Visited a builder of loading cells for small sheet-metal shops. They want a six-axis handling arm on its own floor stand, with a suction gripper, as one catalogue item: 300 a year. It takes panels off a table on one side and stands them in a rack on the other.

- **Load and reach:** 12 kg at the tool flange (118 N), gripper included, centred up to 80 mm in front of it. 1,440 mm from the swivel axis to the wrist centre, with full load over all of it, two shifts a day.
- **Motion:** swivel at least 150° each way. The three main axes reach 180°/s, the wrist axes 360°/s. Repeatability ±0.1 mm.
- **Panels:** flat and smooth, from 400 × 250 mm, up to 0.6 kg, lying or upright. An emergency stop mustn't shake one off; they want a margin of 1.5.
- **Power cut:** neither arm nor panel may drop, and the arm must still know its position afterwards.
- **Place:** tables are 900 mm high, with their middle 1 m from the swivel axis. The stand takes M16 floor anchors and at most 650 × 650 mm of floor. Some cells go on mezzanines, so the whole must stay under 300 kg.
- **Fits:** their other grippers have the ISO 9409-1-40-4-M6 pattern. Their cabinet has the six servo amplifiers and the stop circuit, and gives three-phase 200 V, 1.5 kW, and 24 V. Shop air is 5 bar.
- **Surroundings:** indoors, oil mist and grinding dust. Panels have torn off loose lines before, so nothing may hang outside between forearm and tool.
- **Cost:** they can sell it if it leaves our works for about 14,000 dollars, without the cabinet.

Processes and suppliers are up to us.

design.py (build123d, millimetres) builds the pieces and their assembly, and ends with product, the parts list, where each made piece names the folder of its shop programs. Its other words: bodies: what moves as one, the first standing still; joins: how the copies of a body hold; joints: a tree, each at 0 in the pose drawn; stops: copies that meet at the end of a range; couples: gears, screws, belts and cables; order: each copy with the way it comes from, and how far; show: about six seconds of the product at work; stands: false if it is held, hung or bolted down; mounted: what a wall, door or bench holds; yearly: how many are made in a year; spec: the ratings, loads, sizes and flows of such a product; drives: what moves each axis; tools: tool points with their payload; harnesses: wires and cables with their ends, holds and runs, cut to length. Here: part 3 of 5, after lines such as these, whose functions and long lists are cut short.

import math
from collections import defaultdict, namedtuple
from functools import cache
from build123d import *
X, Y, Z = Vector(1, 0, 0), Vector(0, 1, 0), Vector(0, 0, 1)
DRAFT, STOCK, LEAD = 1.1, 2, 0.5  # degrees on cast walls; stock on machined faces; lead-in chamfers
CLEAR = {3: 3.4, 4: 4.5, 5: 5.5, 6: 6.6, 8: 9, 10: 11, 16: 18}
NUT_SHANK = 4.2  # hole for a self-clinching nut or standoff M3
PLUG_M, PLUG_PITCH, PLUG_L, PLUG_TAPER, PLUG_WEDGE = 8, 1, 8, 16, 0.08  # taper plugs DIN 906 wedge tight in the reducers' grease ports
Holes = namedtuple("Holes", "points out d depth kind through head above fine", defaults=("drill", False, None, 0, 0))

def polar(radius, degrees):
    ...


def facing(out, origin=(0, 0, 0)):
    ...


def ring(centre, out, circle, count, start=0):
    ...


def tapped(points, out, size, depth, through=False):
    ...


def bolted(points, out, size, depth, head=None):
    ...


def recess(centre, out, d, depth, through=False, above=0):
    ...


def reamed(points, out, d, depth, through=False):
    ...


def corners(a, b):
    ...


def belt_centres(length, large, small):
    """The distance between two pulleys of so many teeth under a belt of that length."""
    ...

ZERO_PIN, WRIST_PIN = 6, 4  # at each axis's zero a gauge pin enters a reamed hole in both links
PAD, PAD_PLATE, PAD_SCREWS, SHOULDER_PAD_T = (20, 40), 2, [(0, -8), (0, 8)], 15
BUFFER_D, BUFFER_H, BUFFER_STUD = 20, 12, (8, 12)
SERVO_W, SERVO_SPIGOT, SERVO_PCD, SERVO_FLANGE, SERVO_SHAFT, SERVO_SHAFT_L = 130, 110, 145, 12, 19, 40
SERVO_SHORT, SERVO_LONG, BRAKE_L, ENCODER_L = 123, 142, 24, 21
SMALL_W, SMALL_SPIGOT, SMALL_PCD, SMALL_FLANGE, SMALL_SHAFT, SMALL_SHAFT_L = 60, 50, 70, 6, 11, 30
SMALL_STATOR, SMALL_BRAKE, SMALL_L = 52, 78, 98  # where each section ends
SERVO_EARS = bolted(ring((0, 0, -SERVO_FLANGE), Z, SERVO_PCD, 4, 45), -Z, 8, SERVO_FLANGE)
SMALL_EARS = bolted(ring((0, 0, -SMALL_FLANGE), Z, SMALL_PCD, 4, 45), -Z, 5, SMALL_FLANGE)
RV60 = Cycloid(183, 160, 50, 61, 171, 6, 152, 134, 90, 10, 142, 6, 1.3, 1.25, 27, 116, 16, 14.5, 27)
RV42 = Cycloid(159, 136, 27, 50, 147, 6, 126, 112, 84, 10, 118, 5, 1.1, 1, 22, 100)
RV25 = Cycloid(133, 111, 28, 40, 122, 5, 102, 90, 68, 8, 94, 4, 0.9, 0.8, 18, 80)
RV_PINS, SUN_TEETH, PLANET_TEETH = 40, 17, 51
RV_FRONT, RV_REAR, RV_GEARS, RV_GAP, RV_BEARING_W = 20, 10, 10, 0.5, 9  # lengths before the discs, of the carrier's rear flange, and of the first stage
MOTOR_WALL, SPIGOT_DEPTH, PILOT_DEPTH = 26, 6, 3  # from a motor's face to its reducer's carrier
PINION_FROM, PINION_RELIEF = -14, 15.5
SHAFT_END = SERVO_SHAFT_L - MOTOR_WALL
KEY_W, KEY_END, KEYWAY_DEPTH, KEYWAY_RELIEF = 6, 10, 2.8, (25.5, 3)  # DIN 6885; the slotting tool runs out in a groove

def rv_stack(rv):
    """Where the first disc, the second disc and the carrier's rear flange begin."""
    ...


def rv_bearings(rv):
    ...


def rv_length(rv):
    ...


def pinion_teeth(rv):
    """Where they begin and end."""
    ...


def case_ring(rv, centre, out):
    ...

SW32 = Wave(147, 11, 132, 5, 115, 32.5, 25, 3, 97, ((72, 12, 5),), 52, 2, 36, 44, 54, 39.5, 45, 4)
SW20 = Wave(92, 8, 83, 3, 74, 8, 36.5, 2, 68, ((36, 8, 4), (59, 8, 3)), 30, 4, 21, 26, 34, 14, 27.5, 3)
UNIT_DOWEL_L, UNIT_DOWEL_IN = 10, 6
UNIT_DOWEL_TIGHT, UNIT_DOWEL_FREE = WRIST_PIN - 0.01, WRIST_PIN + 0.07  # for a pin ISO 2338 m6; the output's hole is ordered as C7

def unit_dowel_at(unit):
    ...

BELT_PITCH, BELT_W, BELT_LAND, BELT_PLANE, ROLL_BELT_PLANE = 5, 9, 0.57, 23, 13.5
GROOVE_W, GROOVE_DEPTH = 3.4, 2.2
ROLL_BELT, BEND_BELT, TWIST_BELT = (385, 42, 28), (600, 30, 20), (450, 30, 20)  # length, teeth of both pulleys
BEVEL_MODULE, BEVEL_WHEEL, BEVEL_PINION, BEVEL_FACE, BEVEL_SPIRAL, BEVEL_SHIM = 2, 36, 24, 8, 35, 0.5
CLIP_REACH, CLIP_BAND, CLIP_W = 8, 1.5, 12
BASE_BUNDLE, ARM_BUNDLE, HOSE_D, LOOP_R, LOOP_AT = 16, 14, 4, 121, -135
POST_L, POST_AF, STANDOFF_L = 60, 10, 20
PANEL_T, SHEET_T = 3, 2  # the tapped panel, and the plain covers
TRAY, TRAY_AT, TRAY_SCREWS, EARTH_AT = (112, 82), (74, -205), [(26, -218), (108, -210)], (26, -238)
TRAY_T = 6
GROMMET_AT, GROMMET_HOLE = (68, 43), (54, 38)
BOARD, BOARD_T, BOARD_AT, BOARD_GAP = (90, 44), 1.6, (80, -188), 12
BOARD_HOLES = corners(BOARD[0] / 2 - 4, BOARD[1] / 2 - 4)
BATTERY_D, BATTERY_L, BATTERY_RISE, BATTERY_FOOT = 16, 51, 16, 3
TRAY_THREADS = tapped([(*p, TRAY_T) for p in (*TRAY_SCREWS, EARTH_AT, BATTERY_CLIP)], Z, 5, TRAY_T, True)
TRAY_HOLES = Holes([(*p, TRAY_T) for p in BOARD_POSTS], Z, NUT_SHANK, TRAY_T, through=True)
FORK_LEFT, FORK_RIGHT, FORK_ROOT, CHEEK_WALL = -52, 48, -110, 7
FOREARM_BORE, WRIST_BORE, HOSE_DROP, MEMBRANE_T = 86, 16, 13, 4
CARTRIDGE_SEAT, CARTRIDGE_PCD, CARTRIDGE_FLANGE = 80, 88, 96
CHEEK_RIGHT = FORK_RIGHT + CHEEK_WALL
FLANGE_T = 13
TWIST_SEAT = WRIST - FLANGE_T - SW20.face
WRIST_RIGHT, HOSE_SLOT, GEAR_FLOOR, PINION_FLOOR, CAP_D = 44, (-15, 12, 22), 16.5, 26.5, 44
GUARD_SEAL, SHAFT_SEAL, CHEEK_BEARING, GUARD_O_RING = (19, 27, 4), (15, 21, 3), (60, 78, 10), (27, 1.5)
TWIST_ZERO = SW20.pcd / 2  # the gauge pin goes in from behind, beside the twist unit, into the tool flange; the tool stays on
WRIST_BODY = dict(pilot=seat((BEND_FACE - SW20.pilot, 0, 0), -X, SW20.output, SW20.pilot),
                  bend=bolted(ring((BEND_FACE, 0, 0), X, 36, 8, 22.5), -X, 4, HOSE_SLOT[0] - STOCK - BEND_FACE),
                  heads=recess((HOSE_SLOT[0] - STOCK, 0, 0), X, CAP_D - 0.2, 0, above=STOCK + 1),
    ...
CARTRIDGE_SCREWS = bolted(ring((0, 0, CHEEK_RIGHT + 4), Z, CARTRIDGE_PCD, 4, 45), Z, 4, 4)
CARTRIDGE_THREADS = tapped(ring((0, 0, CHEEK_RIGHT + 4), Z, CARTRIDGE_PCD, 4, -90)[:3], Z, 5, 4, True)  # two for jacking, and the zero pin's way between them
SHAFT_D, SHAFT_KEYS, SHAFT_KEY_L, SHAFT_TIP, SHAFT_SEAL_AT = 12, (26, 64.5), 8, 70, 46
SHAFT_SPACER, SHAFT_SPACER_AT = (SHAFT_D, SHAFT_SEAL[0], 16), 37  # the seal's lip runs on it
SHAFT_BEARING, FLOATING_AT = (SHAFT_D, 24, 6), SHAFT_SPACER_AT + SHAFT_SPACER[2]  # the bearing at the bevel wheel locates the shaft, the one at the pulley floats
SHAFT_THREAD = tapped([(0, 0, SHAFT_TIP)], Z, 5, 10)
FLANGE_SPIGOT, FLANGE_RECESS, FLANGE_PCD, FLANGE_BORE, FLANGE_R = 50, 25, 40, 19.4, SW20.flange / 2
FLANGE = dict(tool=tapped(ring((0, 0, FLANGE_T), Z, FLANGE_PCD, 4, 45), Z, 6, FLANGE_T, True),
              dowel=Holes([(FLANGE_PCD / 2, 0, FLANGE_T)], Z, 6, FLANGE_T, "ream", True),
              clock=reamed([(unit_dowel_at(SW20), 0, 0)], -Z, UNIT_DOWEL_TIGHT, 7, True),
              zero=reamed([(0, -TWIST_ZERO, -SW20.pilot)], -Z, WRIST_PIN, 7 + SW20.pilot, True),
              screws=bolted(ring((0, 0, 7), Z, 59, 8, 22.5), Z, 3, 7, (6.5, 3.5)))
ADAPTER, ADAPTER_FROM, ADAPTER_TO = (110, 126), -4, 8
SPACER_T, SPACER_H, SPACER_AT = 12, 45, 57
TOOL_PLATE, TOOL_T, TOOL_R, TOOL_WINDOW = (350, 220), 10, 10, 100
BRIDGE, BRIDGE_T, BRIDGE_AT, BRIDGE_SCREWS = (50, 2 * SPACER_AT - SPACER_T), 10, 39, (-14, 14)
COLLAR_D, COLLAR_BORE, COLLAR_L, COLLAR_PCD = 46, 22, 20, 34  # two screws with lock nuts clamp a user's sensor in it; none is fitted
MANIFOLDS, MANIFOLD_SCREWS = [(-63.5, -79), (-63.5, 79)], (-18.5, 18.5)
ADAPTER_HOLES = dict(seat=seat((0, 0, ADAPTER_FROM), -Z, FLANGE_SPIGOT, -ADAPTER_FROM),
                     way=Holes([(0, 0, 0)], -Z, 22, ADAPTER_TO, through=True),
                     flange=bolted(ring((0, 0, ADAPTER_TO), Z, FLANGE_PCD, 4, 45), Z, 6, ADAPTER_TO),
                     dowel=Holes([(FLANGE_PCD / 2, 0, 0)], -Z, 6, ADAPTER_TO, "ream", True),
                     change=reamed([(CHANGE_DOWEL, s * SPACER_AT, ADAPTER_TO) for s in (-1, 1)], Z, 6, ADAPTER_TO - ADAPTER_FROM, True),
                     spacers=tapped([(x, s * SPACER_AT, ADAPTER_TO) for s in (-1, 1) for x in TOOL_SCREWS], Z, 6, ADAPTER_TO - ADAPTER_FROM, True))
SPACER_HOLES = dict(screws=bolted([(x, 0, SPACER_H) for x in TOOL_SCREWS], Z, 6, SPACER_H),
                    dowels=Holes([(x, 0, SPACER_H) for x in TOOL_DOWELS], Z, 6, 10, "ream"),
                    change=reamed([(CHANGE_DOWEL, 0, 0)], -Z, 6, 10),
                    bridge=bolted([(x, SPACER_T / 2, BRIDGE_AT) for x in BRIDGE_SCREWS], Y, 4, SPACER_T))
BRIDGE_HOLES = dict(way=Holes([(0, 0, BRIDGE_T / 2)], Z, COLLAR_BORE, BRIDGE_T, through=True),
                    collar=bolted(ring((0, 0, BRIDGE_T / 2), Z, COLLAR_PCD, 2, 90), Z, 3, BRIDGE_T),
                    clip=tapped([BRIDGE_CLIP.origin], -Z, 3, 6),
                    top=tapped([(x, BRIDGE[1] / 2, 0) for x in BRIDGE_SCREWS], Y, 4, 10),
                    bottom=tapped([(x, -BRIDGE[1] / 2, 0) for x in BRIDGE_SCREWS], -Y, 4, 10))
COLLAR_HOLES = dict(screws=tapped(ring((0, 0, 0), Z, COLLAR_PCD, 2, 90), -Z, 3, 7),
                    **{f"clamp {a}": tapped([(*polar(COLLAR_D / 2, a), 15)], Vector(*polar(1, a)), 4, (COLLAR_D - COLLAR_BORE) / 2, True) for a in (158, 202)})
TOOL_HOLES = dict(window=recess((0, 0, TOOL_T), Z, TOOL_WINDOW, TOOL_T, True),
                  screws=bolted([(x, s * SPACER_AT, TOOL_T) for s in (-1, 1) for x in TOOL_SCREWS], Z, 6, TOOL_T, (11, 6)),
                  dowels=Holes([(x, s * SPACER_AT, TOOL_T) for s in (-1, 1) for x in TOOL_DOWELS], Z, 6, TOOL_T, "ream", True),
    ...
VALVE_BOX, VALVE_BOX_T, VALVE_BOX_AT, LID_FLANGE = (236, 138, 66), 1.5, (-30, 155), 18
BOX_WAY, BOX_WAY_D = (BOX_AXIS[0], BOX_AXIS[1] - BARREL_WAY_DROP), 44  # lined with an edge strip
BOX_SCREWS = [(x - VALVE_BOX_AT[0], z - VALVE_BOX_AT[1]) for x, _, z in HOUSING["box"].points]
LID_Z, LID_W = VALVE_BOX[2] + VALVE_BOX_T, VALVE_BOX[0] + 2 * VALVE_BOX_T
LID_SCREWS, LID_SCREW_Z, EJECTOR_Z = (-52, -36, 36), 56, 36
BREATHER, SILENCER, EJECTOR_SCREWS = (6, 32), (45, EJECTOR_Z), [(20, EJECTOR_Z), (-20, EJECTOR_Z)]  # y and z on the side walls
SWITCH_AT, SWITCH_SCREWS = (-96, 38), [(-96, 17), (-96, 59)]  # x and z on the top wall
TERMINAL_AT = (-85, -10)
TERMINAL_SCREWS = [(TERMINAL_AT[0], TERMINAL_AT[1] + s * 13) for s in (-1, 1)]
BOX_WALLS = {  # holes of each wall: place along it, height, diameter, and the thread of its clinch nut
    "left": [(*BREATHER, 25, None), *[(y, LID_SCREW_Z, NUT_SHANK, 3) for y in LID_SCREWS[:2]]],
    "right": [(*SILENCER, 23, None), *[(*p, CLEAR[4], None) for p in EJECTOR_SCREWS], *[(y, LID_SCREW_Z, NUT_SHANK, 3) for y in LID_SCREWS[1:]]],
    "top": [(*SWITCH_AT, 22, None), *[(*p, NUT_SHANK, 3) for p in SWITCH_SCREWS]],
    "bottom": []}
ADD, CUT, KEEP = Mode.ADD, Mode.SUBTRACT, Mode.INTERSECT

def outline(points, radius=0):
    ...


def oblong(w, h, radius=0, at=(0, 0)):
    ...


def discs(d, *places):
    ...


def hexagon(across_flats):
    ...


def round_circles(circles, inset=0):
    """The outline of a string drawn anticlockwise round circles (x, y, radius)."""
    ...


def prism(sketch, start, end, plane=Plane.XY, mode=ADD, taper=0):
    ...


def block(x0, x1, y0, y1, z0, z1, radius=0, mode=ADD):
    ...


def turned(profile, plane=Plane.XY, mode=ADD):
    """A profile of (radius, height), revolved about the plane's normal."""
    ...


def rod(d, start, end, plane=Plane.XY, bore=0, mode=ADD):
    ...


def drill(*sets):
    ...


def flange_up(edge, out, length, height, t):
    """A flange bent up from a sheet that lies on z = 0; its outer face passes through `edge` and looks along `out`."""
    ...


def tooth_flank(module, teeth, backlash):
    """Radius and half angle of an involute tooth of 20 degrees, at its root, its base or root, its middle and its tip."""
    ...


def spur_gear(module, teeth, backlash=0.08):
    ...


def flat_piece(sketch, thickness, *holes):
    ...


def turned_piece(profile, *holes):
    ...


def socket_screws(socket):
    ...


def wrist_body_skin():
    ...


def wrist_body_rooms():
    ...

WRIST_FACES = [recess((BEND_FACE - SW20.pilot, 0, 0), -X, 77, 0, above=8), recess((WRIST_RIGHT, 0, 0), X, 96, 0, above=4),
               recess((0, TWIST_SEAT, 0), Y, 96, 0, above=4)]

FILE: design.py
def make_wrist_body():
    with BuildPart() as wrist:
        add(wrist_body_skin())
        add(wrist_body_rooms(), mode=CUT)
        drill(*WRIST_FACES, *WRIST_BODY.values())
    return wrist.part


# ================================================================ Drive parts

def pinion_radii(rv):
    """Over the teeth, and in the relief behind them."""
    return rv.module * (SUN_TEETH / 2 + 1), rv.module * (SUN_TEETH / 2 - 1.5)


def pinion_profile(rv):
    (tip, stem), (start, finish), bore = pinion_radii(rv), pinion_teeth(rv), SERVO_SHAFT / 2
    relief = start - PINION_RELIEF
    return [(bore + LEAD, PINION_FROM), (14.5, PINION_FROM), (15, PINION_FROM + LEAD), (15, SHAFT_END + 2), (tip, SHAFT_END + 6), (tip, relief), (stem, relief),
            (stem, start), (tip, start), (tip, finish - LEAD), (tip - LEAD, finish), (CLEAR[5] / 2, finish),
            (CLEAR[5] / 2, SHAFT_END), (bore, SHAFT_END), (bore, PINION_FROM + LEAD)]


def input_pinion(rv):
    with BuildPart() as pinion:
        turned(pinion_profile(rv))
        prism(discs(40) - spur_gear(rv.module, SUN_TEETH), *pinion_teeth(rv), mode=CUT)
        rod(KEYWAY_RELIEF[0], SHAFT_END - KEYWAY_RELIEF[1], SHAFT_END, mode=CUT)
        block(0, SERVO_SHAFT / 2 + KEYWAY_DEPTH, -KEY_W / 2, KEY_W / 2, PINION_FROM, SHAFT_END - KEYWAY_RELIEF[1], mode=CUT)
    return pinion.part


def make_main_pinion():
    return input_pinion(RV42)


def make_shoulder_pinion():
    return input_pinion(RV60)


def make_elbow_pinion():
    return input_pinion(RV25)


def pulley_radius(teeth):
    return round(teeth * BELT_PITCH / (2 * math.pi) - BELT_LAND, 2)


def cut_grooves(teeth, start, end):
    with BuildSketch() as grooves:
        with PolarLocations(pulley_radius(teeth), teeth):
            SlotOverall(2 * GROOVE_DEPTH, GROOVE_W)
    prism(grooves.sketch, start, end, mode=CUT)


def cut_keyway(d, start, end):
    block(0, d / 2 + 1.8, -2, 2, start, end, mode=CUT)  # for a key 4 x 4, DIN 6885


def stub_pulley_profile(unit, teeth, web):
    r, pilot = pulley_radius(teeth), unit.stub / 2
    return [(unit.bore / 2, -web), (r - LEAD, -web), (r, LEAD - web), (r, 5 - LEAD), (r - LEAD, 5), (pilot + LEAD, 5), (pilot, 5 - LEAD), (pilot, 0), (unit.bore / 2, 0)]


def stub_screws(unit, web, sunk):
    return bolted(ring((0, 0, sunk - web), Z, unit.stub_pcd, 6), -Z, unit.stub_m, web - sunk)


def stub_recess(unit, web, sunk):
    return recess((0, 0, -web), -Z, unit.stub_pcd + 2.5 * unit.stub_m, sunk)


# Unit, teeth, web, and how far the screws' heads are sunk to clear the cover
ROLL_PULLEY, BEND_PULLEY = (SW32, ROLL_BELT[1], 8, 0), (SW20, BEND_BELT[1], 7, 2)


def stub_pulley(unit, teeth, web, sunk):
    with BuildPart() as pulley:
        turned(stub_pulley_profile(unit, teeth, web))
        cut_grooves(teeth, -web, 5)
        if sunk:
            drill(stub_recess(unit, web, sunk))
        drill(stub_screws(unit, web, sunk))
    return pulley.part


def make_roll_pulley():
    return stub_pulley(*ROLL_PULLEY)

def make_bend_pulley():
    return stub_pulley(*BEND_PULLEY)


def twist_pulley_profile():
    r, bore = pulley_radius(TWIST_BELT[1]), SHAFT_D / 2
    return [(bore + LEAD, 59), (7.8, 59), (9.5, 60), (9.5, 62), (r - LEAD, 62), (r, 62 + LEAD), (r, 74 - LEAD), (r - LEAD, 74),
            (10, 74), (10, 70.5), (bore, 70.5), (bore, 59 + LEAD)]


def make_twist_pulley():
    with BuildPart() as pulley:
        turned(twist_pulley_profile())
        cut_grooves(TWIST_BELT[1], 62, 74)
        cut_keyway(SHAFT_D, 59, 71)
    return pulley.part


TWIST_SHAFT = [(0, 19), (8, 19), (8, 21), (SHAFT_D / 2, 21), (SHAFT_D / 2, SHAFT_TIP - LEAD), (SHAFT_D / 2 - LEAD, SHAFT_TIP), (0, SHAFT_TIP)]
SHAFT_SEAT = SHAFT_BEARING[1] - 0.01  # light press, with retaining compound, on the outer ring of the locating 6901 bearing
FLOATING_SEAT, FLOATING_FLOOR = SHAFT_BEARING[1] + 0.01, FLOATING_AT - 0.5  # H7: the other 6901's outer ring slides, clear of the seat's floor
CARTRIDGE = [(12.5, 31), (29.5, 31), (30, 31.5), (30, WRIST_RIGHT), (32, WRIST_RIGHT), (32, FORK_RIGHT), (39.5, FORK_RIGHT), (39.98, FORK_RIGHT + LEAD),
             (39.98, CHEEK_RIGHT), (CARTRIDGE_FLANGE / 2, CHEEK_RIGHT), (CARTRIDGE_FLANGE / 2, 58.5), (CARTRIDGE_FLANGE / 2 - LEAD, 59), (12.5, 59),
             (FLOATING_SEAT / 2, 58.5), (FLOATING_SEAT / 2, FLOATING_FLOOR), (SHAFT_SEAL[1] / 2 + 0.3, FLOATING_FLOOR), (SHAFT_SEAL[1] / 2, FLOATING_FLOOR - 1),
             (SHAFT_SEAL[1] / 2, SHAFT_SEAL_AT), (9, SHAFT_SEAL_AT), (9, 39), (10.5, 39), (10.5, 37), (SHAFT_SEAT / 2, 37), (SHAFT_SEAT / 2, 31.5)]
TOOL_FLANGE = [(FLANGE_BORE / 2, 0), (SW20.output / 2, 0), (SW20.output / 2, LEAD - SW20.pilot), (SW20.output / 2 + LEAD, -SW20.pilot),
               (FLANGE_R, -SW20.pilot), (FLANGE_R, 7 - LEAD), (FLANGE_R - LEAD, 7),
               (FLANGE_SPIGOT / 2 - 0.01, 7), (FLANGE_SPIGOT / 2 - 0.01, FLANGE_T - LEAD), (FLANGE_SPIGOT / 2 - LEAD, FLANGE_T), (FLANGE_RECESS / 2 + LEAD, FLANGE_T),
               (FLANGE_RECESS / 2, FLANGE_T - LEAD), (FLANGE_RECESS / 2, 7), (FLANGE_BORE / 2, 7)]


def guard_profile(unit, length, nose=0, cord=0):
    """A `nose` lines the hole of the piece that holds the collar down. That piece also shuts the step in which an O-ring's `cord` is squeezed by a fifth."""
    r, rim, step = unit.bore / 2 - 1, unit.collar / 2 - 0.05, unit.collar / 2 - 0.8 * cord
    return [(r - 1, -length), (r - 0.3, -length), (r, 0.3 - length), (r, -unit.collar_t), (rim, -unit.collar_t),
            *([(rim, -2), (step, -2), (step, 0)] if cord else [(rim, 0)]),
            *([(r, 0), (r, nose)] if nose else []), (r - 0.5, nose), (r - 1.5, nose - 1), (r - 1.5, LEAD - length)]


ROLL_GUARD, TWIST_GUARD = guard_profile(SW32, 80), guard_profile(SW20, 66, nose=7, cord=GUARD_O_RING[1])


def make_twist_shaft():
    with BuildPart() as shaft:
        turned(TWIST_SHAFT)
        with BuildSketch(Plane.YZ.offset(SHAFT_D / 2 - 2.5)):
            with Locations(*[(0, z) for z in SHAFT_KEYS]):
                SlotOverall(SHAFT_KEY_L, 4, rotation=90)
        extrude(amount=4, mode=CUT)
        drill(SHAFT_THREAD)
    return shaft.part


def make_bearing_cartridge():
    return turned_piece(CARTRIDGE, CARTRIDGE_SCREWS, CARTRIDGE_THREADS)


def make_shaft_spacer():
    bore, d, length = SHAFT_SPACER
    return turned_piece([(bore / 2, 0), (d / 2 - 0.3, 0), (d / 2, 1), (d / 2, length - 1), (d / 2 - 0.3, length), (bore / 2, length)])


def make_tool_flange():
    return turned_piece(TOOL_FLANGE, *FLANGE.values())


def make_roll_guard_tube():
    return turned_piece(ROLL_GUARD)


def make_twist_guard_tube():
    return turned_piece(TWIST_GUARD)


# ================================================================ Battery tray, suction tool and valve box

def make_battery_tray():
    return flat_piece(oblong(*TRAY, 4, TRAY_AT), TRAY_T, TRAY_THREADS, TRAY_HOLES)


def make_encoder_board():
    return flat_piece(oblong(*BOARD) - discs(3.2, *BOARD_HOLES), BOARD_T)


def make_tool_adapter():
    with BuildPart() as adapter:
        prism(oblong(*ADAPTER, 3), ADAPTER_FROM, ADAPTER_TO)
        drill(*ADAPTER_HOLES.values())
    return adapter.part


def make_tool_spacer():
    return flat_piece(oblong(ADAPTER[0], SPACER_T), SPACER_H, *SPACER_HOLES.values())


def make_tool_bridge():
    with BuildPart() as bridge:
        Box(*BRIDGE, BRIDGE_T)
        drill(*BRIDGE_HOLES.values())
    return bridge.part


SENSOR_COLLAR = [(COLLAR_BORE / 2, 0), (COLLAR_D / 2, 0), (COLLAR_D / 2, COLLAR_L - 1), (COLLAR_D / 2 - 1, COLLAR_L),
                 (COLLAR_BORE / 2 + 1, COLLAR_L), (COLLAR_BORE / 2, COLLAR_L - 1)]


def make_sensor_collar():
    return turned_piece(SENSOR_COLLAR, *COLLAR_HOLES.values())


def make_tool_plate():
    return flat_piece(oblong(*TOOL_PLATE, TOOL_R), TOOL_T, *TOOL_HOLES.values())


BOX_SIDES = {"left": -X, "right": X, "top": Y, "bottom": -Y}


def box_wall(side):
    """A wall of the valve box: its outward way, the way along it, its distance from the middle, its length and height."""
    out, (w, h, depth), t = BOX_SIDES[side], VALVE_BOX, VALVE_BOX_T
    return (out, Y, w / 2, h - 6 * t, depth - t) if out.X else (out, X, h / 2, w - 6 * t, depth)


BOX_NUTS = [Holes([BOX_SIDES[side] * box_wall(side)[2] + box_wall(side)[1] * a + Z * z], BOX_SIDES[side], d, VALVE_BOX_T, through=True)
            for side, holes in BOX_WALLS.items() for a, z, d, thread in holes if thread]


def valve_box_floor():
    (w, h, _), t = VALVE_BOX, VALVE_BOX_T
    return oblong(w - 4 * t, h - 4 * t) - discs(BOX_WAY_D, BOX_WAY) - discs(CLEAR[5], *BOX_SCREWS) - discs(CLEAR[3], *TERMINAL_SCREWS)


def make_valve_box():
    t = VALVE_BOX_T
    with BuildPart() as box:
        prism(valve_box_floor(), 0, t)
        for side, holes in BOX_WALLS.items():
            out, along, reach, length, height = box_wall(side)
            flange_up(out * reach, out, length, height, t)
            drill(*[Holes([out * reach + along * a + Z * z], out, d, t, through=True) for a, z, d, _ in holes])
    return box.part


def lid_holes(side):
    out = BOX_SIDES[side]
    return bolted([(out.X * LID_W / 2, -y, LID_Z - z) for y, z, _, thread in BOX_WALLS[side] if thread], out, 3, VALVE_BOX_T)


def make_valve_box_lid():
    t = VALVE_BOX_T
    with BuildPart() as lid:
        prism(oblong(LID_W - 4 * t, VALVE_BOX[1]), 0, t)
        for side in ("left", "right"):
            flange_up(BOX_SIDES[side] * LID_W / 2, BOX_SIDES[side], VALVE_BOX[1], LID_FLANGE, t)
            drill(lid_holes(side))
    return lid.part


# ================================================================ Bought units

def cut_threads(*sets):
    drill(*[holes._replace(kind="recess") for holes in sets])


def crank_radius(rv):
    return rv.module * (SUN_TEETH + PLANET_TEETH) / 2


def case_holes(rv):
    holes = case_ring(rv, (0, 0, rv.flange_from), Z), -Z, rv.case_m, rv.flange_to - rv.flange_from
    return bolted(*holes) if rv is RV25 else tapped(*holes, True)


def carrier_threads(rv):
    return tapped(ring((0, 0, 0), Z, rv.carrier_pcd, 8, 22.5), -Z, rv.carrier_m, 15.5)


def make_reducer_case(rv):
    body, flange, bore, pins, length = rv.body / 2, rv.flange / 2, rv.bore / 2, rv.pins / 2, rv_length(rv)
    low, high = rv_bearings(rv)[0] + RV_BEARING_W, rv_bearings(rv)[1]
    with BuildPart() as case:
        turned([(bore, 5), (body - 1, 5), (body, 6), (body, rv.flange_from), (flange, rv.flange_from), (flange, rv.flange_to), (body - 0.02, rv.flange_to),
                (body - 0.02, length - 1), (body - 1, length), (bore, length), (bore, high), (pins, high), (pins, low), (bore, low)])
        prism(discs(rv.pin, *[polar(pins, 360 * k / RV_PINS) for k in range(RV_PINS)]), low, high)
        rod(rv.body + 1, rv.flange_to + 4, rv.flange_to + 6.7, bore=rv.body - 3.2, mode=CUT)
        cut_threads(case_holes(rv))
    return case.part


def make_reducer_carrier(rv):
    cranks, front, rear = [polar(crank_radius(rv), a) for a in (0, 180)], RV_FRONT - RV_GAP, rv_stack(rv)[2]
    with BuildPart() as carrier:
        turned([(16.5, 0), (rv.carrier / 2 - 0.5, 0), (rv.carrier / 2 - 0.02, 0.5), (rv.carrier / 2 - 0.02, front), (16.5, front)])
        prism(discs(rv.eccentric - 3, *[polar(crank_radius(rv), a) for a in (60, 120, 240, 300)]), front, rear)
        rod(rv.carrier - 0.04, rear, rear + RV_REAR, bore=rv.way)
        prism(discs(12.06, *cranks), 16.5, rear + RV_REAR, mode=CUT)
        rod(rv.o_ring + 5.4, 0, 1.6, bore=rv.o_ring, mode=CUT)  # the O-ring encloses the screws' holes
        cut_threads(carrier_threads(rv))
    return carrier.part


def make_reducer_crank(rv):
    gear = rv_length(rv) - RV_GEARS + 0.4
    with BuildPart() as crank:
        rod(12, 16.6, gear)
        for z, side in zip(rv_stack(rv), (1, -1)):
            prism(discs(rv.eccentric - 0.06, (side * rv.throw, 0)), z - 0.2, z + rv.disc + 0.2)
        prism(spur_gear(rv.module, PLANET_TEETH), gear, rv_length(rv))
    return crank.part


def make_reducer_disc(rv):
    lobes = []
    for k in range(8 * (RV_PINS - 1)):
        t = 360 * k / (8 * (RV_PINS - 1))
        centre, normal = (Vector(*polar(rv.pins / 2, t)) - polar(rv.throw * n, RV_PINS * t) for n in (1, RV_PINS))
        lobes.append(centre - normal.normalized() * (rv.pin / 2 + 0.12))
    with BuildPart() as disc:
        with BuildSketch():
            with BuildLine():
                for k in range(-2, len(lobes) - 2, 4):
                    ThreePointArc(lobes[k], lobes[k + 2], lobes[k + 4])
            make_face()
            Circle(rv.way / 2, mode=CUT)
            with PolarLocations(crank_radius(rv), 6):
                Circle(rv.eccentric / 2, mode=CUT)
        extrude(amount=rv.disc)
    return disc.part


def make_ring(bore, d, width, groove=0):
    with BuildPart() as piece:
        rod(d, 0, width, bore=bore)
        if groove:
            rod(d - 4, 0, groove, bore=bore + 4, mode=CUT)
    return piece.part


def make_bearing_ring(bore, d, width, outer):
    rim, track = (d / 2, (bore + d) / 4) if outer else (bore / 2, (bore + d) / 4 - 0.025)
    return turned_piece([(rim, 0), (track, 0), (track, width / 2 - 2), (track + 1.5, width / 2), (track, width / 2 + 2), (track, width), (rim, width)])


def make_o_ring(bore, cord=2):
    with BuildPart() as o_ring:
        Torus((bore + cord) / 2, cord / 2)
    return o_ring.part


def servo_sockets(length):
    """The mouths of a large motor's power and encoder sockets; both open toward -x."""
    return Vector(-21.5, SERVO_W / 2 + 15, 43 - length), Vector(-14, 47, -length - BRAKE_L - ENCODER_L / 2)


def make_servo_stator(length):
    half, power = SERVO_W / 2, servo_sockets(length)[0]
    corner = [(half, 38), (52, 40), (40, 52), (38, half)]
    with BuildPart() as stator:
        prism(oblong(SERVO_W, SERVO_W, 20), -SERVO_FLANGE, 0)
        prism(outline([tuple(Vector(p).rotate(Axis.Z, a))[:2] for a in (0, 90, 180, 270) for p in corner], 1), -length, -SERVO_FLANGE)
        turned([(0, 0), (SERVO_SPIGOT / 2 - 0.02, 0), (SERVO_SPIGOT / 2 - 0.02, 4.5), (SERVO_SPIGOT / 2 - 0.5, 5), (0, 5)])
        prism(oblong(43, 33, 3, (0, power.Z)), -half, -half - 30, Plane.XZ)
        prism(oblong(26, 21, 2, (0, power.Z - 3)), -half - 30, -half - 32, Plane.XZ)
        prism(discs(23, (power.Y, power.Z)), power.X, power.X + 3, Plane.YZ, CUT)
        rod(25.06, -length, 5, mode=CUT)
        rod(71, 16 - length, -20, mode=CUT)
        rod(121.4, -1.6, 0, bore=116, mode=CUT)
        drill(SERVO_EARS)
    return stator.part


SERVO_SHAFT_THREAD = tapped([(0, 0, SERVO_SHAFT_L)], Z, 5, 14)


def make_servo_rotor(length):
    with BuildPart() as rotor:
        turned([(0, -length - BRAKE_L - 8), (5, -length - BRAKE_L - 8), (5, -length - 12), (30, -length - 12), (30, -length - 8), (12.5, -length - 8),
                (12.5, 16.2 - length), (35, 16.2 - length), (35, -20.2), (12.5, -20.2), (12.5, 8), (SERVO_SHAFT / 2, 8),
                (SERVO_SHAFT / 2, SERVO_SHAFT_L - 1), (SERVO_SHAFT / 2 - 1, SERVO_SHAFT_L), (0, SERVO_SHAFT_L)])
        with BuildSketch(Plane.YZ):
            with Locations((0, MOTOR_WALL + KEY_END - 11)):
                SlotOverall(22, KEY_W, rotation=90)
        extrude(amount=SERVO_SHAFT / 2 + 2.5)
        cut_threads(SERVO_SHAFT_THREAD)
    return rotor.part


def make_servo_brake():
    with BuildPart() as brake:
        turned([(5.5, -BRAKE_L), (42, -BRAKE_L), (43, 1 - BRAKE_L), (43, 0), (13, 0), (13, -7.8), (31, -7.8), (31, -12.2), (5.5, -12.2)])
        block(-25, 25, 32, 45, -BRAKE_L, 0, 3)
        prism(discs(10, *[polar(42, a) for a in (15, 165, 235, 305)]), 3 - BRAKE_L, 0)
    return brake.part


def make_servo_encoder():
    socket = servo_sockets(-BRAKE_L)[1]
    with BuildPart() as encoder:
        turned([(0, -ENCODER_L), (36, -ENCODER_L), (38, 2 - ENCODER_L), (38, 0), (30, 0), (30, -9), (0, -9)])
        block(socket.X, -socket.X, 32, 55, 2 - ENCODER_L, -2, 2)
        prism(discs(13, (0, socket.Z)), -55, -56.5, Plane.XZ)  # the socket's cap, between its four screws
        prism(discs(4, *[(x, socket.Z + z) for x, z in corners(9.5, 5.5)]), -55, -56.5, Plane.XZ)
        prism(discs(12, (socket.Y, socket.Z)), socket.X, socket.X + 3, Plane.YZ, CUT)
    return encoder.part


SMALL_SOCKETS = Vector(0, -SMALL_W / 2, -26), Vector(0, -SMALL_W / 2, -86)  # power and encoder; both open toward -y


def small_frame():
    return oblong(SMALL_W, SMALL_W) - [oblong(12, 12, 3, p) for p in corners(25.5, 25.5)]


def make_small_motor_stator(stack=0):
    end = -SMALL_STATOR - stack
    with BuildPart() as stator:
        prism(oblong(SMALL_W, SMALL_W, 5), -SMALL_FLANGE, 0)
        prism(small_frame(), end, -SMALL_FLANGE)
        rod(SMALL_SPIGOT, 0, 3)
        rod(12.06, end, 3, mode=CUT)
        rod(29, end + 6, -9, mode=CUT)
        prism(oblong(10.6, 10.6, 0, (0, SMALL_SOCKETS[0].Z - stack)), SMALL_W / 2 - 7, SMALL_W / 2, Plane.XZ, CUT)
        drill(SMALL_EARS)
    return stator.part


def make_small_motor_rotor(stack=0, shoulder=9):
    end = -SMALL_STATOR - stack
    with BuildPart() as rotor:
        turned([(0, end - 32), (3, end - 32), (3, end - 10), (18, end - 10), (18, end - 7), (6, end - 7), (6, end + 6.2), (14, end + 6.2), (14, -9.2), (6, -9.2), (6, shoulder),
                (SMALL_SHAFT / 2, shoulder), (SMALL_SHAFT / 2, SMALL_SHAFT_L - LEAD), (SMALL_SHAFT / 2 - LEAD, SMALL_SHAFT_L), (0, SMALL_SHAFT_L)])
        with BuildSketch(Plane.YZ):
            with Locations((0, 20)):
                SlotOverall(16, 4, rotation=90)
        extrude(amount=SMALL_SHAFT / 2 + 1.5)
    return rotor.part


def make_small_motor_brake():
    with BuildPart() as brake:
        prism(small_frame(), -SMALL_BRAKE, -SMALL_STATOR)
        turned([(0, -SMALL_BRAKE), (3.5, -SMALL_BRAKE), (3.5, -62.2), (19, -62.2), (19, -58.8), (6.5, -58.8), (6.5, -SMALL_STATOR), (0, -SMALL_STATOR)], mode=CUT)
    return brake.part


def make_small_motor_encoder():
    with BuildPart() as encoder:
        turned([(0, -SMALL_L), (23, -SMALL_L), (25, 2 - SMALL_L), (25, -SMALL_BRAKE), (18, -SMALL_BRAKE), (18, -85), (0, -85)])
        block(-10, 10, -SMALL_W / 2, -20, 4 - SMALL_L, -SMALL_BRAKE, 1)
        prism(oblong(10.6, 10.6, 0, (0, SMALL_SOCKETS[1].Z)), SMALL_W / 2 - 7, SMALL_W / 2, Plane.XZ, CUT)
    return encoder.part


PULLEY_SET_SCREW = tapped([(-11, 0, 12.5)], -X, 4, 6)


def make_motor_pulley(teeth):
    r = pulley_radius(teeth)
    with BuildPart() as pulley:
        turned([(SMALL_SHAFT / 2, 9), (11, 9), (11, 16), (r + 2.5, 16), (r + 2.5, 17.5), (r, 17.5), (r, 28.5), (r + 2.5, 28.5), (r + 2.5, 30), (SMALL_SHAFT / 2, 30)])
        cut_grooves(teeth, 17.5, 28.5)
        cut_keyway(SMALL_SHAFT, 9, 30)
        cut_threads(PULLEY_SET_SCREW)
    return pulley.part


def belt_point(belt, s, h=0):
    """The point s along a belt, clockwise from where it leaves the large pulley, and h outside its pitch line."""
    centres, r1, r2 = belt_centres(*belt), *(n * BELT_PITCH / (2 * math.pi) for n in belt[1:])
    lean = math.degrees(math.asin((r1 - r2) / centres))
    run, wrap = centres * math.cos(math.radians(lean)), r2 * math.radians(180 - 2 * lean)
    if s < run:
        return Vector(*polar(r1 + h, 90 - lean)) + polar(s, -lean)
    if s < run + wrap:
        return X * centres + polar(r2 + h, 90 - lean - math.degrees((s - run) / r2))
    if s < 2 * run + wrap:
        return X * centres + polar(r2 + h, lean - 90) + polar(s - run - wrap, 180 + lean)
    return Vector(*polar(r1 + h, lean - 90 - math.degrees((s - 2 * run - wrap) / r1)))


def belt_teeth(belt):
    return [(k + 0.5) * BELT_PITCH for k in range(belt[0] // BELT_PITCH)]


def make_belt(belt):
    back = round_circles([(x, 0, pulley_radius(n) + 1.75) for x, n in zip((0, belt_centres(*belt)), belt[1:])])
    teeth = [[belt_point(belt, s + u, -BELT_LAND - h) for u, h in ((-1.5, 0), (0, 1.5), (1.5, 0))] for s in belt_teeth(belt)]
    with BuildPart() as piece:
        with BuildLine() as inside:
            for tooth, following in zip(teeth, [*teeth[1:], teeth[0]]):
                ThreePointArc(*tooth)
                Line(tooth[2], following[0])
        extrude(Face(back.face().outer_wire(), [inside.wire()]), BELT_W / 2, both=True)
    return piece.part


def wave_flange_holes(unit):
    return bolted(ring((0, 0, unit.flange_t), Z, unit.pcd, 12, 15), Z, unit.m, unit.flange_t)


def wave_output_threads(unit):
    return [tapped(ring((0, 0, unit.face), Z, circle, n, 180 / n), Z, m, 2 * m + 2) for circle, n, m in unit.threads]


def wave_stub_threads(unit):
    return tapped(ring((0, 0, -unit.stub_end), Z, unit.stub_pcd, 6), -Z, unit.stub_m, unit.stub_end - unit.depth - 0.3)


def make_wave_housing(unit):
    body, top, shaft = unit.body / 2 - 0.02, unit.face - unit.pilot - 1, unit.shaft / 2 + 0.05
    with BuildPart() as housing:
        turned([(shaft, -unit.depth), (body - 0.8, -unit.depth), (body, 0.8 - unit.depth), (body, 0), (unit.flange / 2, 0), (unit.flange / 2, unit.flange_t),
                (body, unit.flange_t), (body, top - 0.8), (body - 0.8, top), (unit.output / 2 + 0.05, top), (unit.output / 2 + 0.05, unit.face - 15.1),
                (body - 8, unit.face - 15.1), (body - 8, 7 - unit.depth), (shaft, 7 - unit.depth)])
        drill(wave_flange_holes(unit))
        if unit is SW20:  # way of the twist's gauge pin
            drill(bolted([(0, -TWIST_ZERO, unit.flange_t)], Z, WRIST_PIN, unit.flange_t))
    return housing.part


def make_wave_output(unit):
    """The inner ring of the crossed roller bearing, with the flexspline's cup."""
    r, cup, shaft, back = unit.output / 2 - 0.02, unit.body / 2 - 8.1, unit.shaft / 2 + 0.3, unit.face - 15
    with BuildPart() as output:
        turned([(shaft, back), (cup - 1, back), (cup - 1, 8 - unit.depth), (cup, 8 - unit.depth), (cup, back), (r, back), (r, unit.face - LEAD), (r - LEAD, unit.face),
                (unit.collar / 2 + 0.3, unit.face), (unit.collar / 2, unit.face - 0.3), (unit.collar / 2, unit.face - unit.collar_t), (shaft, unit.face - unit.collar_t)])
        cut_threads(*wave_output_threads(unit), reamed([(unit_dowel_at(unit), 0, unit.face)], Z, UNIT_DOWEL_FREE, UNIT_DOWEL_IN))
    return output.part


def make_wave_generator(unit):
    bore, shaft, cam, low, top = unit.bore / 2, unit.shaft / 2, unit.body / 2 - 9.2, 7.2 - unit.depth, unit.face - unit.collar_t - 1
    with BuildPart() as generator:
        turned([(bore, -unit.stub_end), (unit.stub / 2 - 0.02, -unit.stub_end), (unit.stub / 2 - 0.02, -unit.depth - 0.3), (shaft, -unit.depth - 0.3), (shaft, low),
                (cam, low), (cam, low + 11), (shaft, low + 11), (shaft, top), (bore, top)])
        cut_threads(wave_stub_threads(unit))
    return generator.part


def bevel_gear(teeth, mate, hand, bore, front, back):
    """A spiral bevel gear with its apex at the origin; its body runs from z = front to z = back."""
    cone, length = math.atan2(teeth, mate), BEVEL_MODULE * math.hypot(teeth, mate) / 2
    spur, toe = teeth / math.cos(cone), 1 - BEVEL_FACE / length
    root, _, pitch, tip = tooth_flank(BEVEL_MODULE, spur, 0.3)
    on_cone = lambda r: (length * math.sin(cone) + (r - pitch[0]) * math.cos(cone), length * math.cos(cone) - (r - pitch[0]) * math.sin(cone))
    flank = [(on_cone(r), a / math.cos(cone)) for r, a in ((root[0] - 0.3, root[1] * 0.92), pitch, tip)]
    heel = [Vector(*polar(r, side * a), z) for side in (-1, 1) for (r, z), a in flank[::-side]]
    (r, z), (r_in, z_in) = on_cone(root[0]), on_cone(root[0] - 1)
    turned([(bore / 2, front), (r_in * toe - 0.5, front), (r_in * toe, z_in * toe), (r * toe, z * toe), (r, z), (r_in, z_in), (r_in, back), (bore / 2, back)])
    flat_heel = [Vector(p.X, p.Y, (length - p.X * math.sin(cone)) / math.cos(cone)) for p in heel]
    lead = lambda s: hand * math.degrees(math.tan(math.radians(BEVEL_SPIRAL)) * math.log(s) / math.sin(cone))
    sections = [Face(Wire.make_polygon([(p * s).rotate(Axis.Z, lead(s)) for p in flat_heel])) for s in (toe + 0.002, (toe + 1) / 2, 0.998)]
    tooth = loft(sections, ruled=True, mode=Mode.PRIVATE)
    add([tooth.rotate(Axis.Z, 360 * k / teeth) for k in range(teeth)])


def make_bevel_wheel():
    with BuildPart() as wheel:
        bevel_gear(BEVEL_WHEEL, BEVEL_PINION, 1, SHAFT_D, 23, 29)
        rod(19, 21, 31 - BEVEL_SHIM, bore=SHAFT_D)
        cut_keyway(SHAFT_D, 20, 32)
    return wheel.part


BEVEL_SCREWS = bolted(ring((0, 0, 31), Z, SW20.stub_pcd, 6), -Z, SW20.stub_m, TWIST_SEAT - SW20.stub_end - 31, (5.8, 2))


def make_bevel_pinion():
    with BuildPart() as pinion:
        bevel_gear(BEVEL_PINION, BEVEL_WHEEL, -1, SW20.bore, 31, 41)
        rod(SW20.stub, TWIST_SEAT - SW20.stub_end, 42, mode=CUT)
        drill(BEVEL_SCREWS._replace(above=1))
    return pinion.part


SCREW_HEADS = {"Cap": {3: (5.5, 3, 2.5), 4: (7, 4, 3), 5: (8.5, 5, 4), 6: (10, 6, 5), 8: (13, 8, 6), 10: (16, 10, 8), 16: (24, 16, 14)},
               "Button": {3: (5.7, 1.65, 2), 4: (7.6, 2.2, 2.5), 5: (9.5, 2.75, 3), 6: (10.5, 3.3, 4)}, "Set": {4: (4, 0, 2), 5: (5, 0, 2.5), 8: (8, 0, 4)}}
SCREW_STANDARDS = {"Cap": "ISO4762", "Button": "ISO7380", "Set": "ISO4026"}


def make_screw(kind, size, length):
    d, high, key = SCREW_HEADS[kind][size]
    head = {"Cap": [(d / 2, 0), (d / 2, high)], "Button": [(d / 2, 0), (d / 2, 0.4), (0.3 * d, high)], "Set": []}[kind]
    with BuildPart() as screw:
        turned([(0, -length), (size / 2, -length), (size / 2, 0), *head, (0, high)])
        prism(hexagon(key), high - 0.6 * key, high, mode=CUT)
    return screw.part


def make_grease_plug():
    top = (PLUG_M + PLUG_WEDGE) / 2
    tip = top - PLUG_L / (2 * PLUG_TAPER)
    with BuildPart() as plug:
        turned([(0, -PLUG_L), (tip - 0.6, -PLUG_L), (tip, 0.6 - PLUG_L), (top, 0), (0, 0)])
        prism(hexagon(4), -4, 0, mode=CUT)
    return plug.part


def make_pin(d, length):
    return turned_piece([(0, 0), (d / 2 - 0.3, 0), (d / 2, 1), (d / 2, length - 1), (d / 2 - 0.3, length), (0, length)])


def make_key():
    with BuildPart() as key:
        with BuildSketch(Plane.YZ.offset(SHAFT_D / 2 - 2.5)):
            SlotOverall(SHAFT_KEY_L, 4, rotation=90)
        extrude(amount=4)
    return key.part


def make_post(across_flats, length, size, stud):
    with BuildPart() as post:
        prism(hexagon(across_flats), 0, length)
        rod(size, length - 12, length, mode=CUT)
        rod(size, -stud, 0)
    return post.part


def make_round_post():
    return turned_piece([(0, 14), (3, 14), (3, 0), (POST_AF / 2, 0), (POST_AF / 2, POST_L - 1), (POST_AF / 2 - 1, POST_L), (0, POST_L)])


def make_battery_clip():
    centre, wall = (0, BATTERY_RISE), 1.2
    with BuildPart() as clip:
        with BuildSketch(Plane.YZ):
            add(oblong(14, 12, 0, (0, 6)))
            add(discs(BATTERY_D + 2 * wall, centre))
            add(discs(BATTERY_D, centre), mode=CUT)
            add(oblong(10.5, 10, 0, (0, BATTERY_FOOT + 5)), mode=CUT)
            add(outline([(-6, BATTERY_RISE), (6, BATTERY_RISE), (8.5, BATTERY_RISE + 10), (-8.5, BATTERY_RISE + 10)]), mode=CUT)
        extrude(amount=CLIP_W / 2, both=True)
        Hole(CLEAR[5] / 2)
    return clip.part


def make_clinch_standoff():
    return turned_piece([(1.5, 0), (2.1, 0), (2.1, BOARD_GAP), (1.5, BOARD_GAP)])


def make_clinch_nut():
    return turned_piece([(1.5, -0.9), (NUT_SHANK / 2, -0.9), (NUT_SHANK / 2, 0), (3.15, 0), (3.15, 1.5), (1.5, 1.5)])


CLIP_NUT = tapped([(0, 0, 0)], -Z, 5, 7.5, True)


def make_p_clip(d, screw=5, nut=False):
    centre = (d / 2 + CLIP_REACH, d / 2 + CLIP_BAND)
    with BuildPart() as clip:
        with BuildSketch(Plane.XZ):
            add(outline([(-5, 0), (centre[0], 0), (centre[0], 2 * CLIP_BAND), (-5, 2 * CLIP_BAND)]))
            add(discs(d + 2 * CLIP_BAND, centre))
            add(discs(d, centre), mode=CUT)
        extrude(amount=CLIP_W / 2, both=True)
        if nut:
            prism(hexagon(8), 0, CLIP_NUT.depth)
        Hole((screw if nut else CLEAR[screw]) / 2)
    return clip.part

def make_heavy_duty_socket(socket):
    _, _, w, h = socket
    with BuildPart() as shell:
        prism(outline([(w / 2, -h / 2), (w / 2, h / 2), (0, h / 2 + 13), (-w / 2, h / 2), (-w / 2, -h / 2), (0, -h / 2 - 13)], 7), 0, 4)
        prism(oblong(w, h, 3), 4, 22)
        prism(oblong(w - 5, h - 5, 1.5), 17, 22, mode=CUT)
        prism(oblong(w - 11, h - 7, 2), -12, 0)
        prism(discs(CLEAR[3], *socket_screws((0, 0, w, h))), 0, 4, mode=CUT)
    return shell.part


def make_air_bulkhead():
    with BuildPart() as fitting:
        prism(hexagon(24), 0, 9)
        rod(20, -16, 0)
        turned([(0, -16), (3, -16), (3, -3), (7.5, -2), (7.5, 9), (0, 9)], mode=CUT)
    return fitting.part


def make_user_socket():
    return turned_piece([(0, -14), (14, -14), (14, 0), (18.5, 0), (18.5, 14), (17, 16), (0, 16)])


def make_panel_nut(size):
    return flat_piece(hexagon(size + 4) - discs(size), 4)


def make_lock_nut():
    return flat_piece(hexagon(7) - discs(4), 2)


def make_blind_grommet(hole, d, wall, high=2, bore=0):
    return turned_piece([(bore / 2, high), (d / 2 - 1, high), (d / 2, high - 1), (d / 2, 0), (hole / 2, 0), (hole / 2, -wall), (hole / 2 + 0.8, -wall),
                         (hole / 2 - 0.5, -wall - 2), (hole / 2 - 2.5, -wall - 2), (hole / 2 - 2.5, 0), (bore / 2, 0)])


def make_edge_strip():
    """An angle that covers the rim of the valve box's opening and laps its floor."""
    r, t = BOX_WAY_D / 2, VALVE_BOX_T
    return turned_piece([(r - 1, -1), (r, -1), (r, t), (r + 2, t), (r + 2, t + 1), (r - 1, t + 1)])


def make_hose_grommet():
    with BuildPart() as grommet:
        add(make_blind_grommet(FOREARM_BORE, 90, 6, MEMBRANE_T, WRIST_BORE))
        prism(discs(HOSE_D, (0, HOSE_DROP)), 0, MEMBRANE_T, mode=CUT)
    return grommet.part


def make_slit_grommet():
    w, h = GROMMET_HOLE
    with BuildPart() as grommet:
        for grow, start, end in ((8, 0, 2), (0, -SHEET_T, 0), (1.6, -SHEET_T - 1.5, -SHEET_T)):
            with BuildSketch(Plane.XY.offset(start)):
                SlotOverall(w + grow, h + grow)
            extrude(amount=end - start)
        with BuildSketch():
            SlotOverall(w - 5, h - 5)
        extrude(amount=-5, mode=CUT)
        block(-2, 2, -13.5, 13.5, 0, 2, mode=CUT)
    return grommet.part


def make_stop_buffer():
    (size, stud), r = BUFFER_STUD, BUFFER_D / 2
    return turned_piece([(0, -stud), (size / 2, -stud), (size / 2, 0), (r, 0), (r, BUFFER_H - 1), (r - 1, BUFFER_H), (0, BUFFER_H)])


def make_stop_pad(thickness):
    return flat_piece(oblong(*PAD, 1), thickness, bolted([(*p, thickness) for p in PAD_SCREWS], Z, 4, thickness, (8.5, thickness - PAD_PLATE)))


def make_suction_cup():
    with BuildPart() as cup:
        turned([(0, -4.5), (2.5, -4.5), (2.5, 0), (4.5, 0), (4.5, 6), (7, 6), (7, 11), (11.5, 15), (7.5, 19), (12.5, 25), (11.5, 25), (5, 20), (0, 20)])
        prism(hexagon(12), 0, 5)
        Hole(1.25)
    return cup.part


ELBOW_MOUTH = Vector(20, 0, 12)


def make_push_in_elbow():
    with BuildPart() as fitting:
        turned([(0, -4), (2.5, -4), (2.5, 0), (5, 0), (5, 6), (6, 6), (6, 18), (0, 18)])
        prism(hexagon(12), 0, 5)
        rod(11, 0, ELBOW_MOUTH.X, facing(X, (0, 0, ELBOW_MOUTH.Z)))
        rod(4, -2, ELBOW_MOUTH.X, facing(X, (0, 0, ELBOW_MOUTH.Z)), mode=CUT)
        rod(2.5, -4, ELBOW_MOUTH.Z, mode=CUT)
    return fitting.part


MANIFOLD_H = 14
MANIFOLD_PORTS = [(Vector(-25, 0, 8), -X), *[(Vector(x, 0, MANIFOLD_H), Z) for x in (-10, 0, 10)], (Vector(25, 0, 8), X)]


def make_manifold():
    with BuildPart() as manifold:
        prism(oblong(50, 16, 2) - discs(CLEAR[3], *[(x, 0) for x in MANIFOLD_SCREWS]), 0, MANIFOLD_H)
        drill(*[recess(at, out, 4, 4) for at, out in MANIFOLD_PORTS])
    return manifold.part


def make_manifold_plug():
    return turned_piece([(0, -4), (1.7, -4), (2.01, -3.5), (2.01, 0), (3, 0), (3, 12), (0, 12)])


EJECTOR_WALL = VALVE_BOX[0] / 2 - VALVE_BOX_T
EJECTOR_THREADS = tapped([(EJECTOR_WALL, *p) for p in EJECTOR_SCREWS], X, 4, 9)
EJECTOR_PORTS = {name: Vector(84, y, EJECTOR_Z + z) for name, y, z in (("vacuum", 50, 0), ("gauge", 36, 10), ("supply", 20, 0), ("valve", 0, 0))}


def make_ejector():
    with BuildPart() as ejector:
        block(84, EJECTOR_WALL, -28, 60, EJECTOR_Z - 16, EJECTOR_Z + 16, 2)
        for y in (-17, -3):  # coils of the suction and blow-off valves
            prism(oblong(22, 10, 1, (98, y)), EJECTOR_Z + 16, EJECTOR_Z + 26)
        turned([(0, 0), (11, 0), (11, 12), (9, 12), (9, 16), (11, 16), (11, 36), (9, 38), (0, 38)], facing(X, (EJECTOR_WALL, *SILENCER)))
        drill(*[recess(at, -X, d, 7) for at, d in zip(EJECTOR_PORTS.values(), (4, 4, 6, 8))])
        cut_threads(EJECTOR_THREADS)
    return ejector.part


TERMINAL_THREADS = tapped([(*p, VALVE_BOX_T) for p in TERMINAL_SCREWS], -Z, 3, 6)
TERMINAL_ENTRY, TERMINAL_PITCH = Vector(TERMINAL_AT[0] + 12, TERMINAL_AT[1], 12), 5


def make_sensor_terminal():
    with BuildPart() as terminal:
        prism(oblong(24, 34, 1, TERMINAL_AT), VALVE_BOX_T, 18)
        drill(*[recess(TERMINAL_ENTRY + (12 * (s - 1), k * TERMINAL_PITCH, 0), X * s, 3, 8) for s in (-1, 1) for k in (-1, 0, 1)])
        cut_threads(TERMINAL_THREADS)
    return terminal.part


SWITCH_PORT, SWITCH_SOCKET = (Vector(SWITCH_AT[0] + s, VALVE_BOX[1] / 2 - 4, SWITCH_AT[1]) for s in (5, -4))


def make_vacuum_switch():
    (x, z), top = SWITCH_AT, VALVE_BOX[1] / 2
    with BuildPart() as switch:
        block(x - 39, x + 16, top, top + 2, z - 26, z + 26)
        block(x - 39, x - 5, top + 2, top + 33, z - 13, z + 13, 2)
        block(x - 32, x - 10, top + 7, top + 28, z + 12, z + 13, mode=CUT)  # display
        turned([(0, -4), (10, -4), (10, 14), (6, 18), (6, 38), (0, 38)], facing(Y, (x, top, z)))
        drill(bolted([(a, top + 2, b) for a, b in SWITCH_SCREWS], Y, 3, 2), recess(SWITCH_PORT, -Y, 4, 6))
    return switch.part


# ================================================================ Places of all copies, in the order of assembly

PLACES, BODIES = defaultdict(list), defaultdict(list)
STEPS, JOINS, JOINTS, COUPLES, DRIVES = [[]], [], [], [], []
WORLD = Location()


def point(frame, p=(0, 0, 0)):
    return [round(v, 4) for v in (frame * Pos(Vector(p))).position]


def way(frame, v=Z):
    return [round(a, 6) for a in (frame * Pos(Vector(v))).position - frame.position]


def on(frame, out, origin=(0, 0, 0), x_dir=None):
    return frame * Location(Plane(origin, x_dir, out) if x_dir else facing(out, origin))


def fit(piece, body, *places):
    names = [f"{piece}-{len(PLACES[piece]) + k + 1}" for k in range(len(places))]
    PLACES[piece] += places
    BODIES[body] += names
    return names


def put(names, comes_from=None, travel=40, **words):
    STEPS[-1].append({"put": names, **({"from": list(comes_from), "travel": travel} if comes_from else {}), **words})
    return names[0]


def begin_group():
    STEPS.append([])


def put_group(name, *how, **words):
    steps = STEPS.pop()
    STEPS[-1].append({"group": name, "steps": steps})
    put(["@" + name], *how, **words)


def screws(name, body, frame, holes, over=0, path=None):
    """Screws in these holes; their heads bear `over` above the face, or in the counterbores. All but the covers' and the earth's get threadlocker."""
    rise = over - (holes.head[1] if holes.head else 0)
    names = fit(name, body, *[frame * Location(Plane(Vector(p) + holes.out * rise, z_dir=holes.out)) for p in holes.points])
    if path:
        put(names, path=path)
    else:
        put(names, way(frame, holes.out), int(name.rpartition("x")[2]) + 2)
    return names


def grease_plug(body, frame, port):
    put(fit("Grease plug", body, on(frame, port.out, port.points[0])), way(frame, port.out), PLUG_L + 2)


def hinge(name, parent, child, frame, travel=None):
    JOINTS.append({"name": name, "type": "hinge", "on": parent, "moves": child, "at": point(frame), "axis": way(frame), **({"range": travel} if travel else {})})


def follower(name, parent, frame, drive, between, **words):
    hinge(name, parent, name, frame)
    COUPLES.append({"follows": name, "drive": drive, "between": between, **words})


def clip(piece, body, frame, seat_plane, screw="Cap screw M5x12"):
    name = put(fit(piece, body, frame * Location(seat_plane)), way(frame, seat_plane.z_dir), 25)
    screws(screw, body, frame, bolted([seat_plane.origin], seat_plane.z_dir, 5, 0), 2 * CLIP_BAND)
    return name


def cycloidal_reducer(axis, size, rv, frame, carrier_body, case_body, sense):
    """A reducer with its O-rings. Its case turns `sense` times the axis's angle against its carrier."""
    case = fit(f"{size} reducer case", case_body, frame)
    unit = case + fit(f"{size} reducer carrier", carrier_body, frame) + fit(f"{size} reducer seal", case_body, frame * Pos(0, 0, 5))
    unit += fit(f"{size} reducer bearing", case_body, *[frame * Pos(0, 0, z) for z in rv_bearings(rv)])
    output, stack = unit[1] if sense > 0 else unit[-1], rv_stack(rv)
    for k, side in enumerate((1, -1)):
        crank, disc = f"{axis} crank {k + 1}", f"{axis} disc {k + 1}"
        crank_at = frame * Pos(side * crank_radius(rv), 0, 0)
        unit += fit(f"{size} reducer crank", crank, crank_at)
        unit += fit(f"{size} reducer disc", disc, frame * Pos(side * rv.throw, 0, stack[k]) * Rot(0, 0, 180 * k))
        follower(crank, carrier_body, crank_at * Pos(0, 0, stack[2] + RV_REAR / 2), axis, [unit[-2], output], ratio=sense * RV_PINS, unit=True)
        follower(disc, crank, crank_at * Pos(side * rv.throw, 0, stack[k] + 5), crank, [unit[-1], unit[-2]], ratio=-1, unit=True)
    put(unit)
    put(fit(f"{size} carrier O-ring", carrier_body, frame * Pos(0, 0, 0.8)), way(frame, -Z), 10)
    put(fit(f"{size} case O-ring", case_body, frame * Pos(0, 0, rv.flange_to + 5.35)), in_place="wound")  # stretched into its groove


def large_motor(axis, kind, length, pinion, rv, reducer, socket_way, body, rating):
    """A 130 mm motor with its pinion, on the carrier's side of a reducer."""
    rotor_at = reducer * Pos(0, 0, -MOTOR_WALL)
    shaft = Vector(way(reducer))
    frame = Location(Plane(rotor_at.position, socket_way.cross(shaft), shaft))
    rotor = f"{axis} rotor"
    begin_group()
    motor = fit(f"{kind} motor stator", body, frame) + fit(f"{kind} motor rotor", rotor, rotor_at)
    put(motor + fit(f"{kind} motor brake", body, frame * Pos(0, 0, -length)) + fit(f"{kind} motor encoder", body, frame * Pos(0, 0, -length - BRAKE_L)))
    put(fit("Motor O-ring", body, frame * Pos(0, 0, -0.8)), shaft, 50)
    gear = put(fit(pinion, rotor, reducer), shaft)
    screws("Cap screw M5x70" if rv is RV60 else "Cap screw M5x60", rotor, reducer, bolted([(0, 0, pinion_teeth(rv)[1])], Z, 5, 0))
    put_group(f"{axis} motor", -shaft, 200)
    screws("Cap screw M8x25", body, frame, SERVO_EARS)
    follower(rotor, body, rotor_at, f"{axis} crank 1", [gear, BODIES[f"{axis} crank 1"][0]], ratio=-PLANET_TEETH / SUN_TEETH)
    DRIVES.append({"joint": axis, "by": motor, "brake": True, **rating})
    return frame


def belt_stage(belt, large, small, shaft):
    """The place of a belt, and the ways from its two pulleys' centres to grooves that its teeth lie in; all on the belt's middle plane."""
    frame = Location(Plane(large, Vector(small) - Vector(large), shaft))
    teeth = sorted((belt_point(belt, s) for s in belt_teeth(belt)), key=lambda p: p.X)
    return frame, Vector(way(frame, teeth[0])), Vector(way(frame, teeth[-1] - X * belt_centres(*belt)))


def small_motor(axis, kind, frame, groove, plate, body, rating, stack=0, pulley_at=WORLD, turn=0):
    """A 60 mm motor on its plate, with its pulley; the group is left open."""
    shaft, rotor, stator_at = Vector(way(frame)), f"{axis} rotor", frame * Rot(0, 0, turn)
    rear = stator_at * Pos(0, 0, -stack)
    rotor_at = Location(Plane(frame.position, groove, shaft))
    begin_group()
    motor = fit(f"{kind} motor stator", body, stator_at) + fit(f"{kind} motor rotor", rotor, rotor_at)
    put(motor + fit(f"{kind} motor brake", body, rear) + fit(f"{kind} motor encoder", body, rear))
    put(fit(plate, body, frame), shaft)
    screws("Cap screw M5x12", body, frame, SMALL_EARS)
    wheel = put(fit(f"{kind} motor pulley", rotor, rotor_at * pulley_at), shaft)
    screws("Set screw M4x5", rotor, rotor_at * pulley_at, PULLEY_SET_SCREW, -0.5)
    hinge(rotor, body, rotor, rotor_at)
    DRIVES.append({"joint": axis, "by": motor, "brake": True, **rating})
    return wheel


def wave_unit(axis, size, frame, turned_to, fixed, moving):
    input_at = Location(Plane(frame.position, turned_to, way(frame)))
    unit = fit(f"{size} unit housing", fixed, frame) + fit(f"{size} unit output", moving, frame) + fit(f"{size} unit wave generator", f"{axis} input", input_at)
    follower(f"{axis} input", fixed, input_at, axis, [unit[2], unit[1]], ratio=-50, unit=True)
    put(unit)
    return input_at
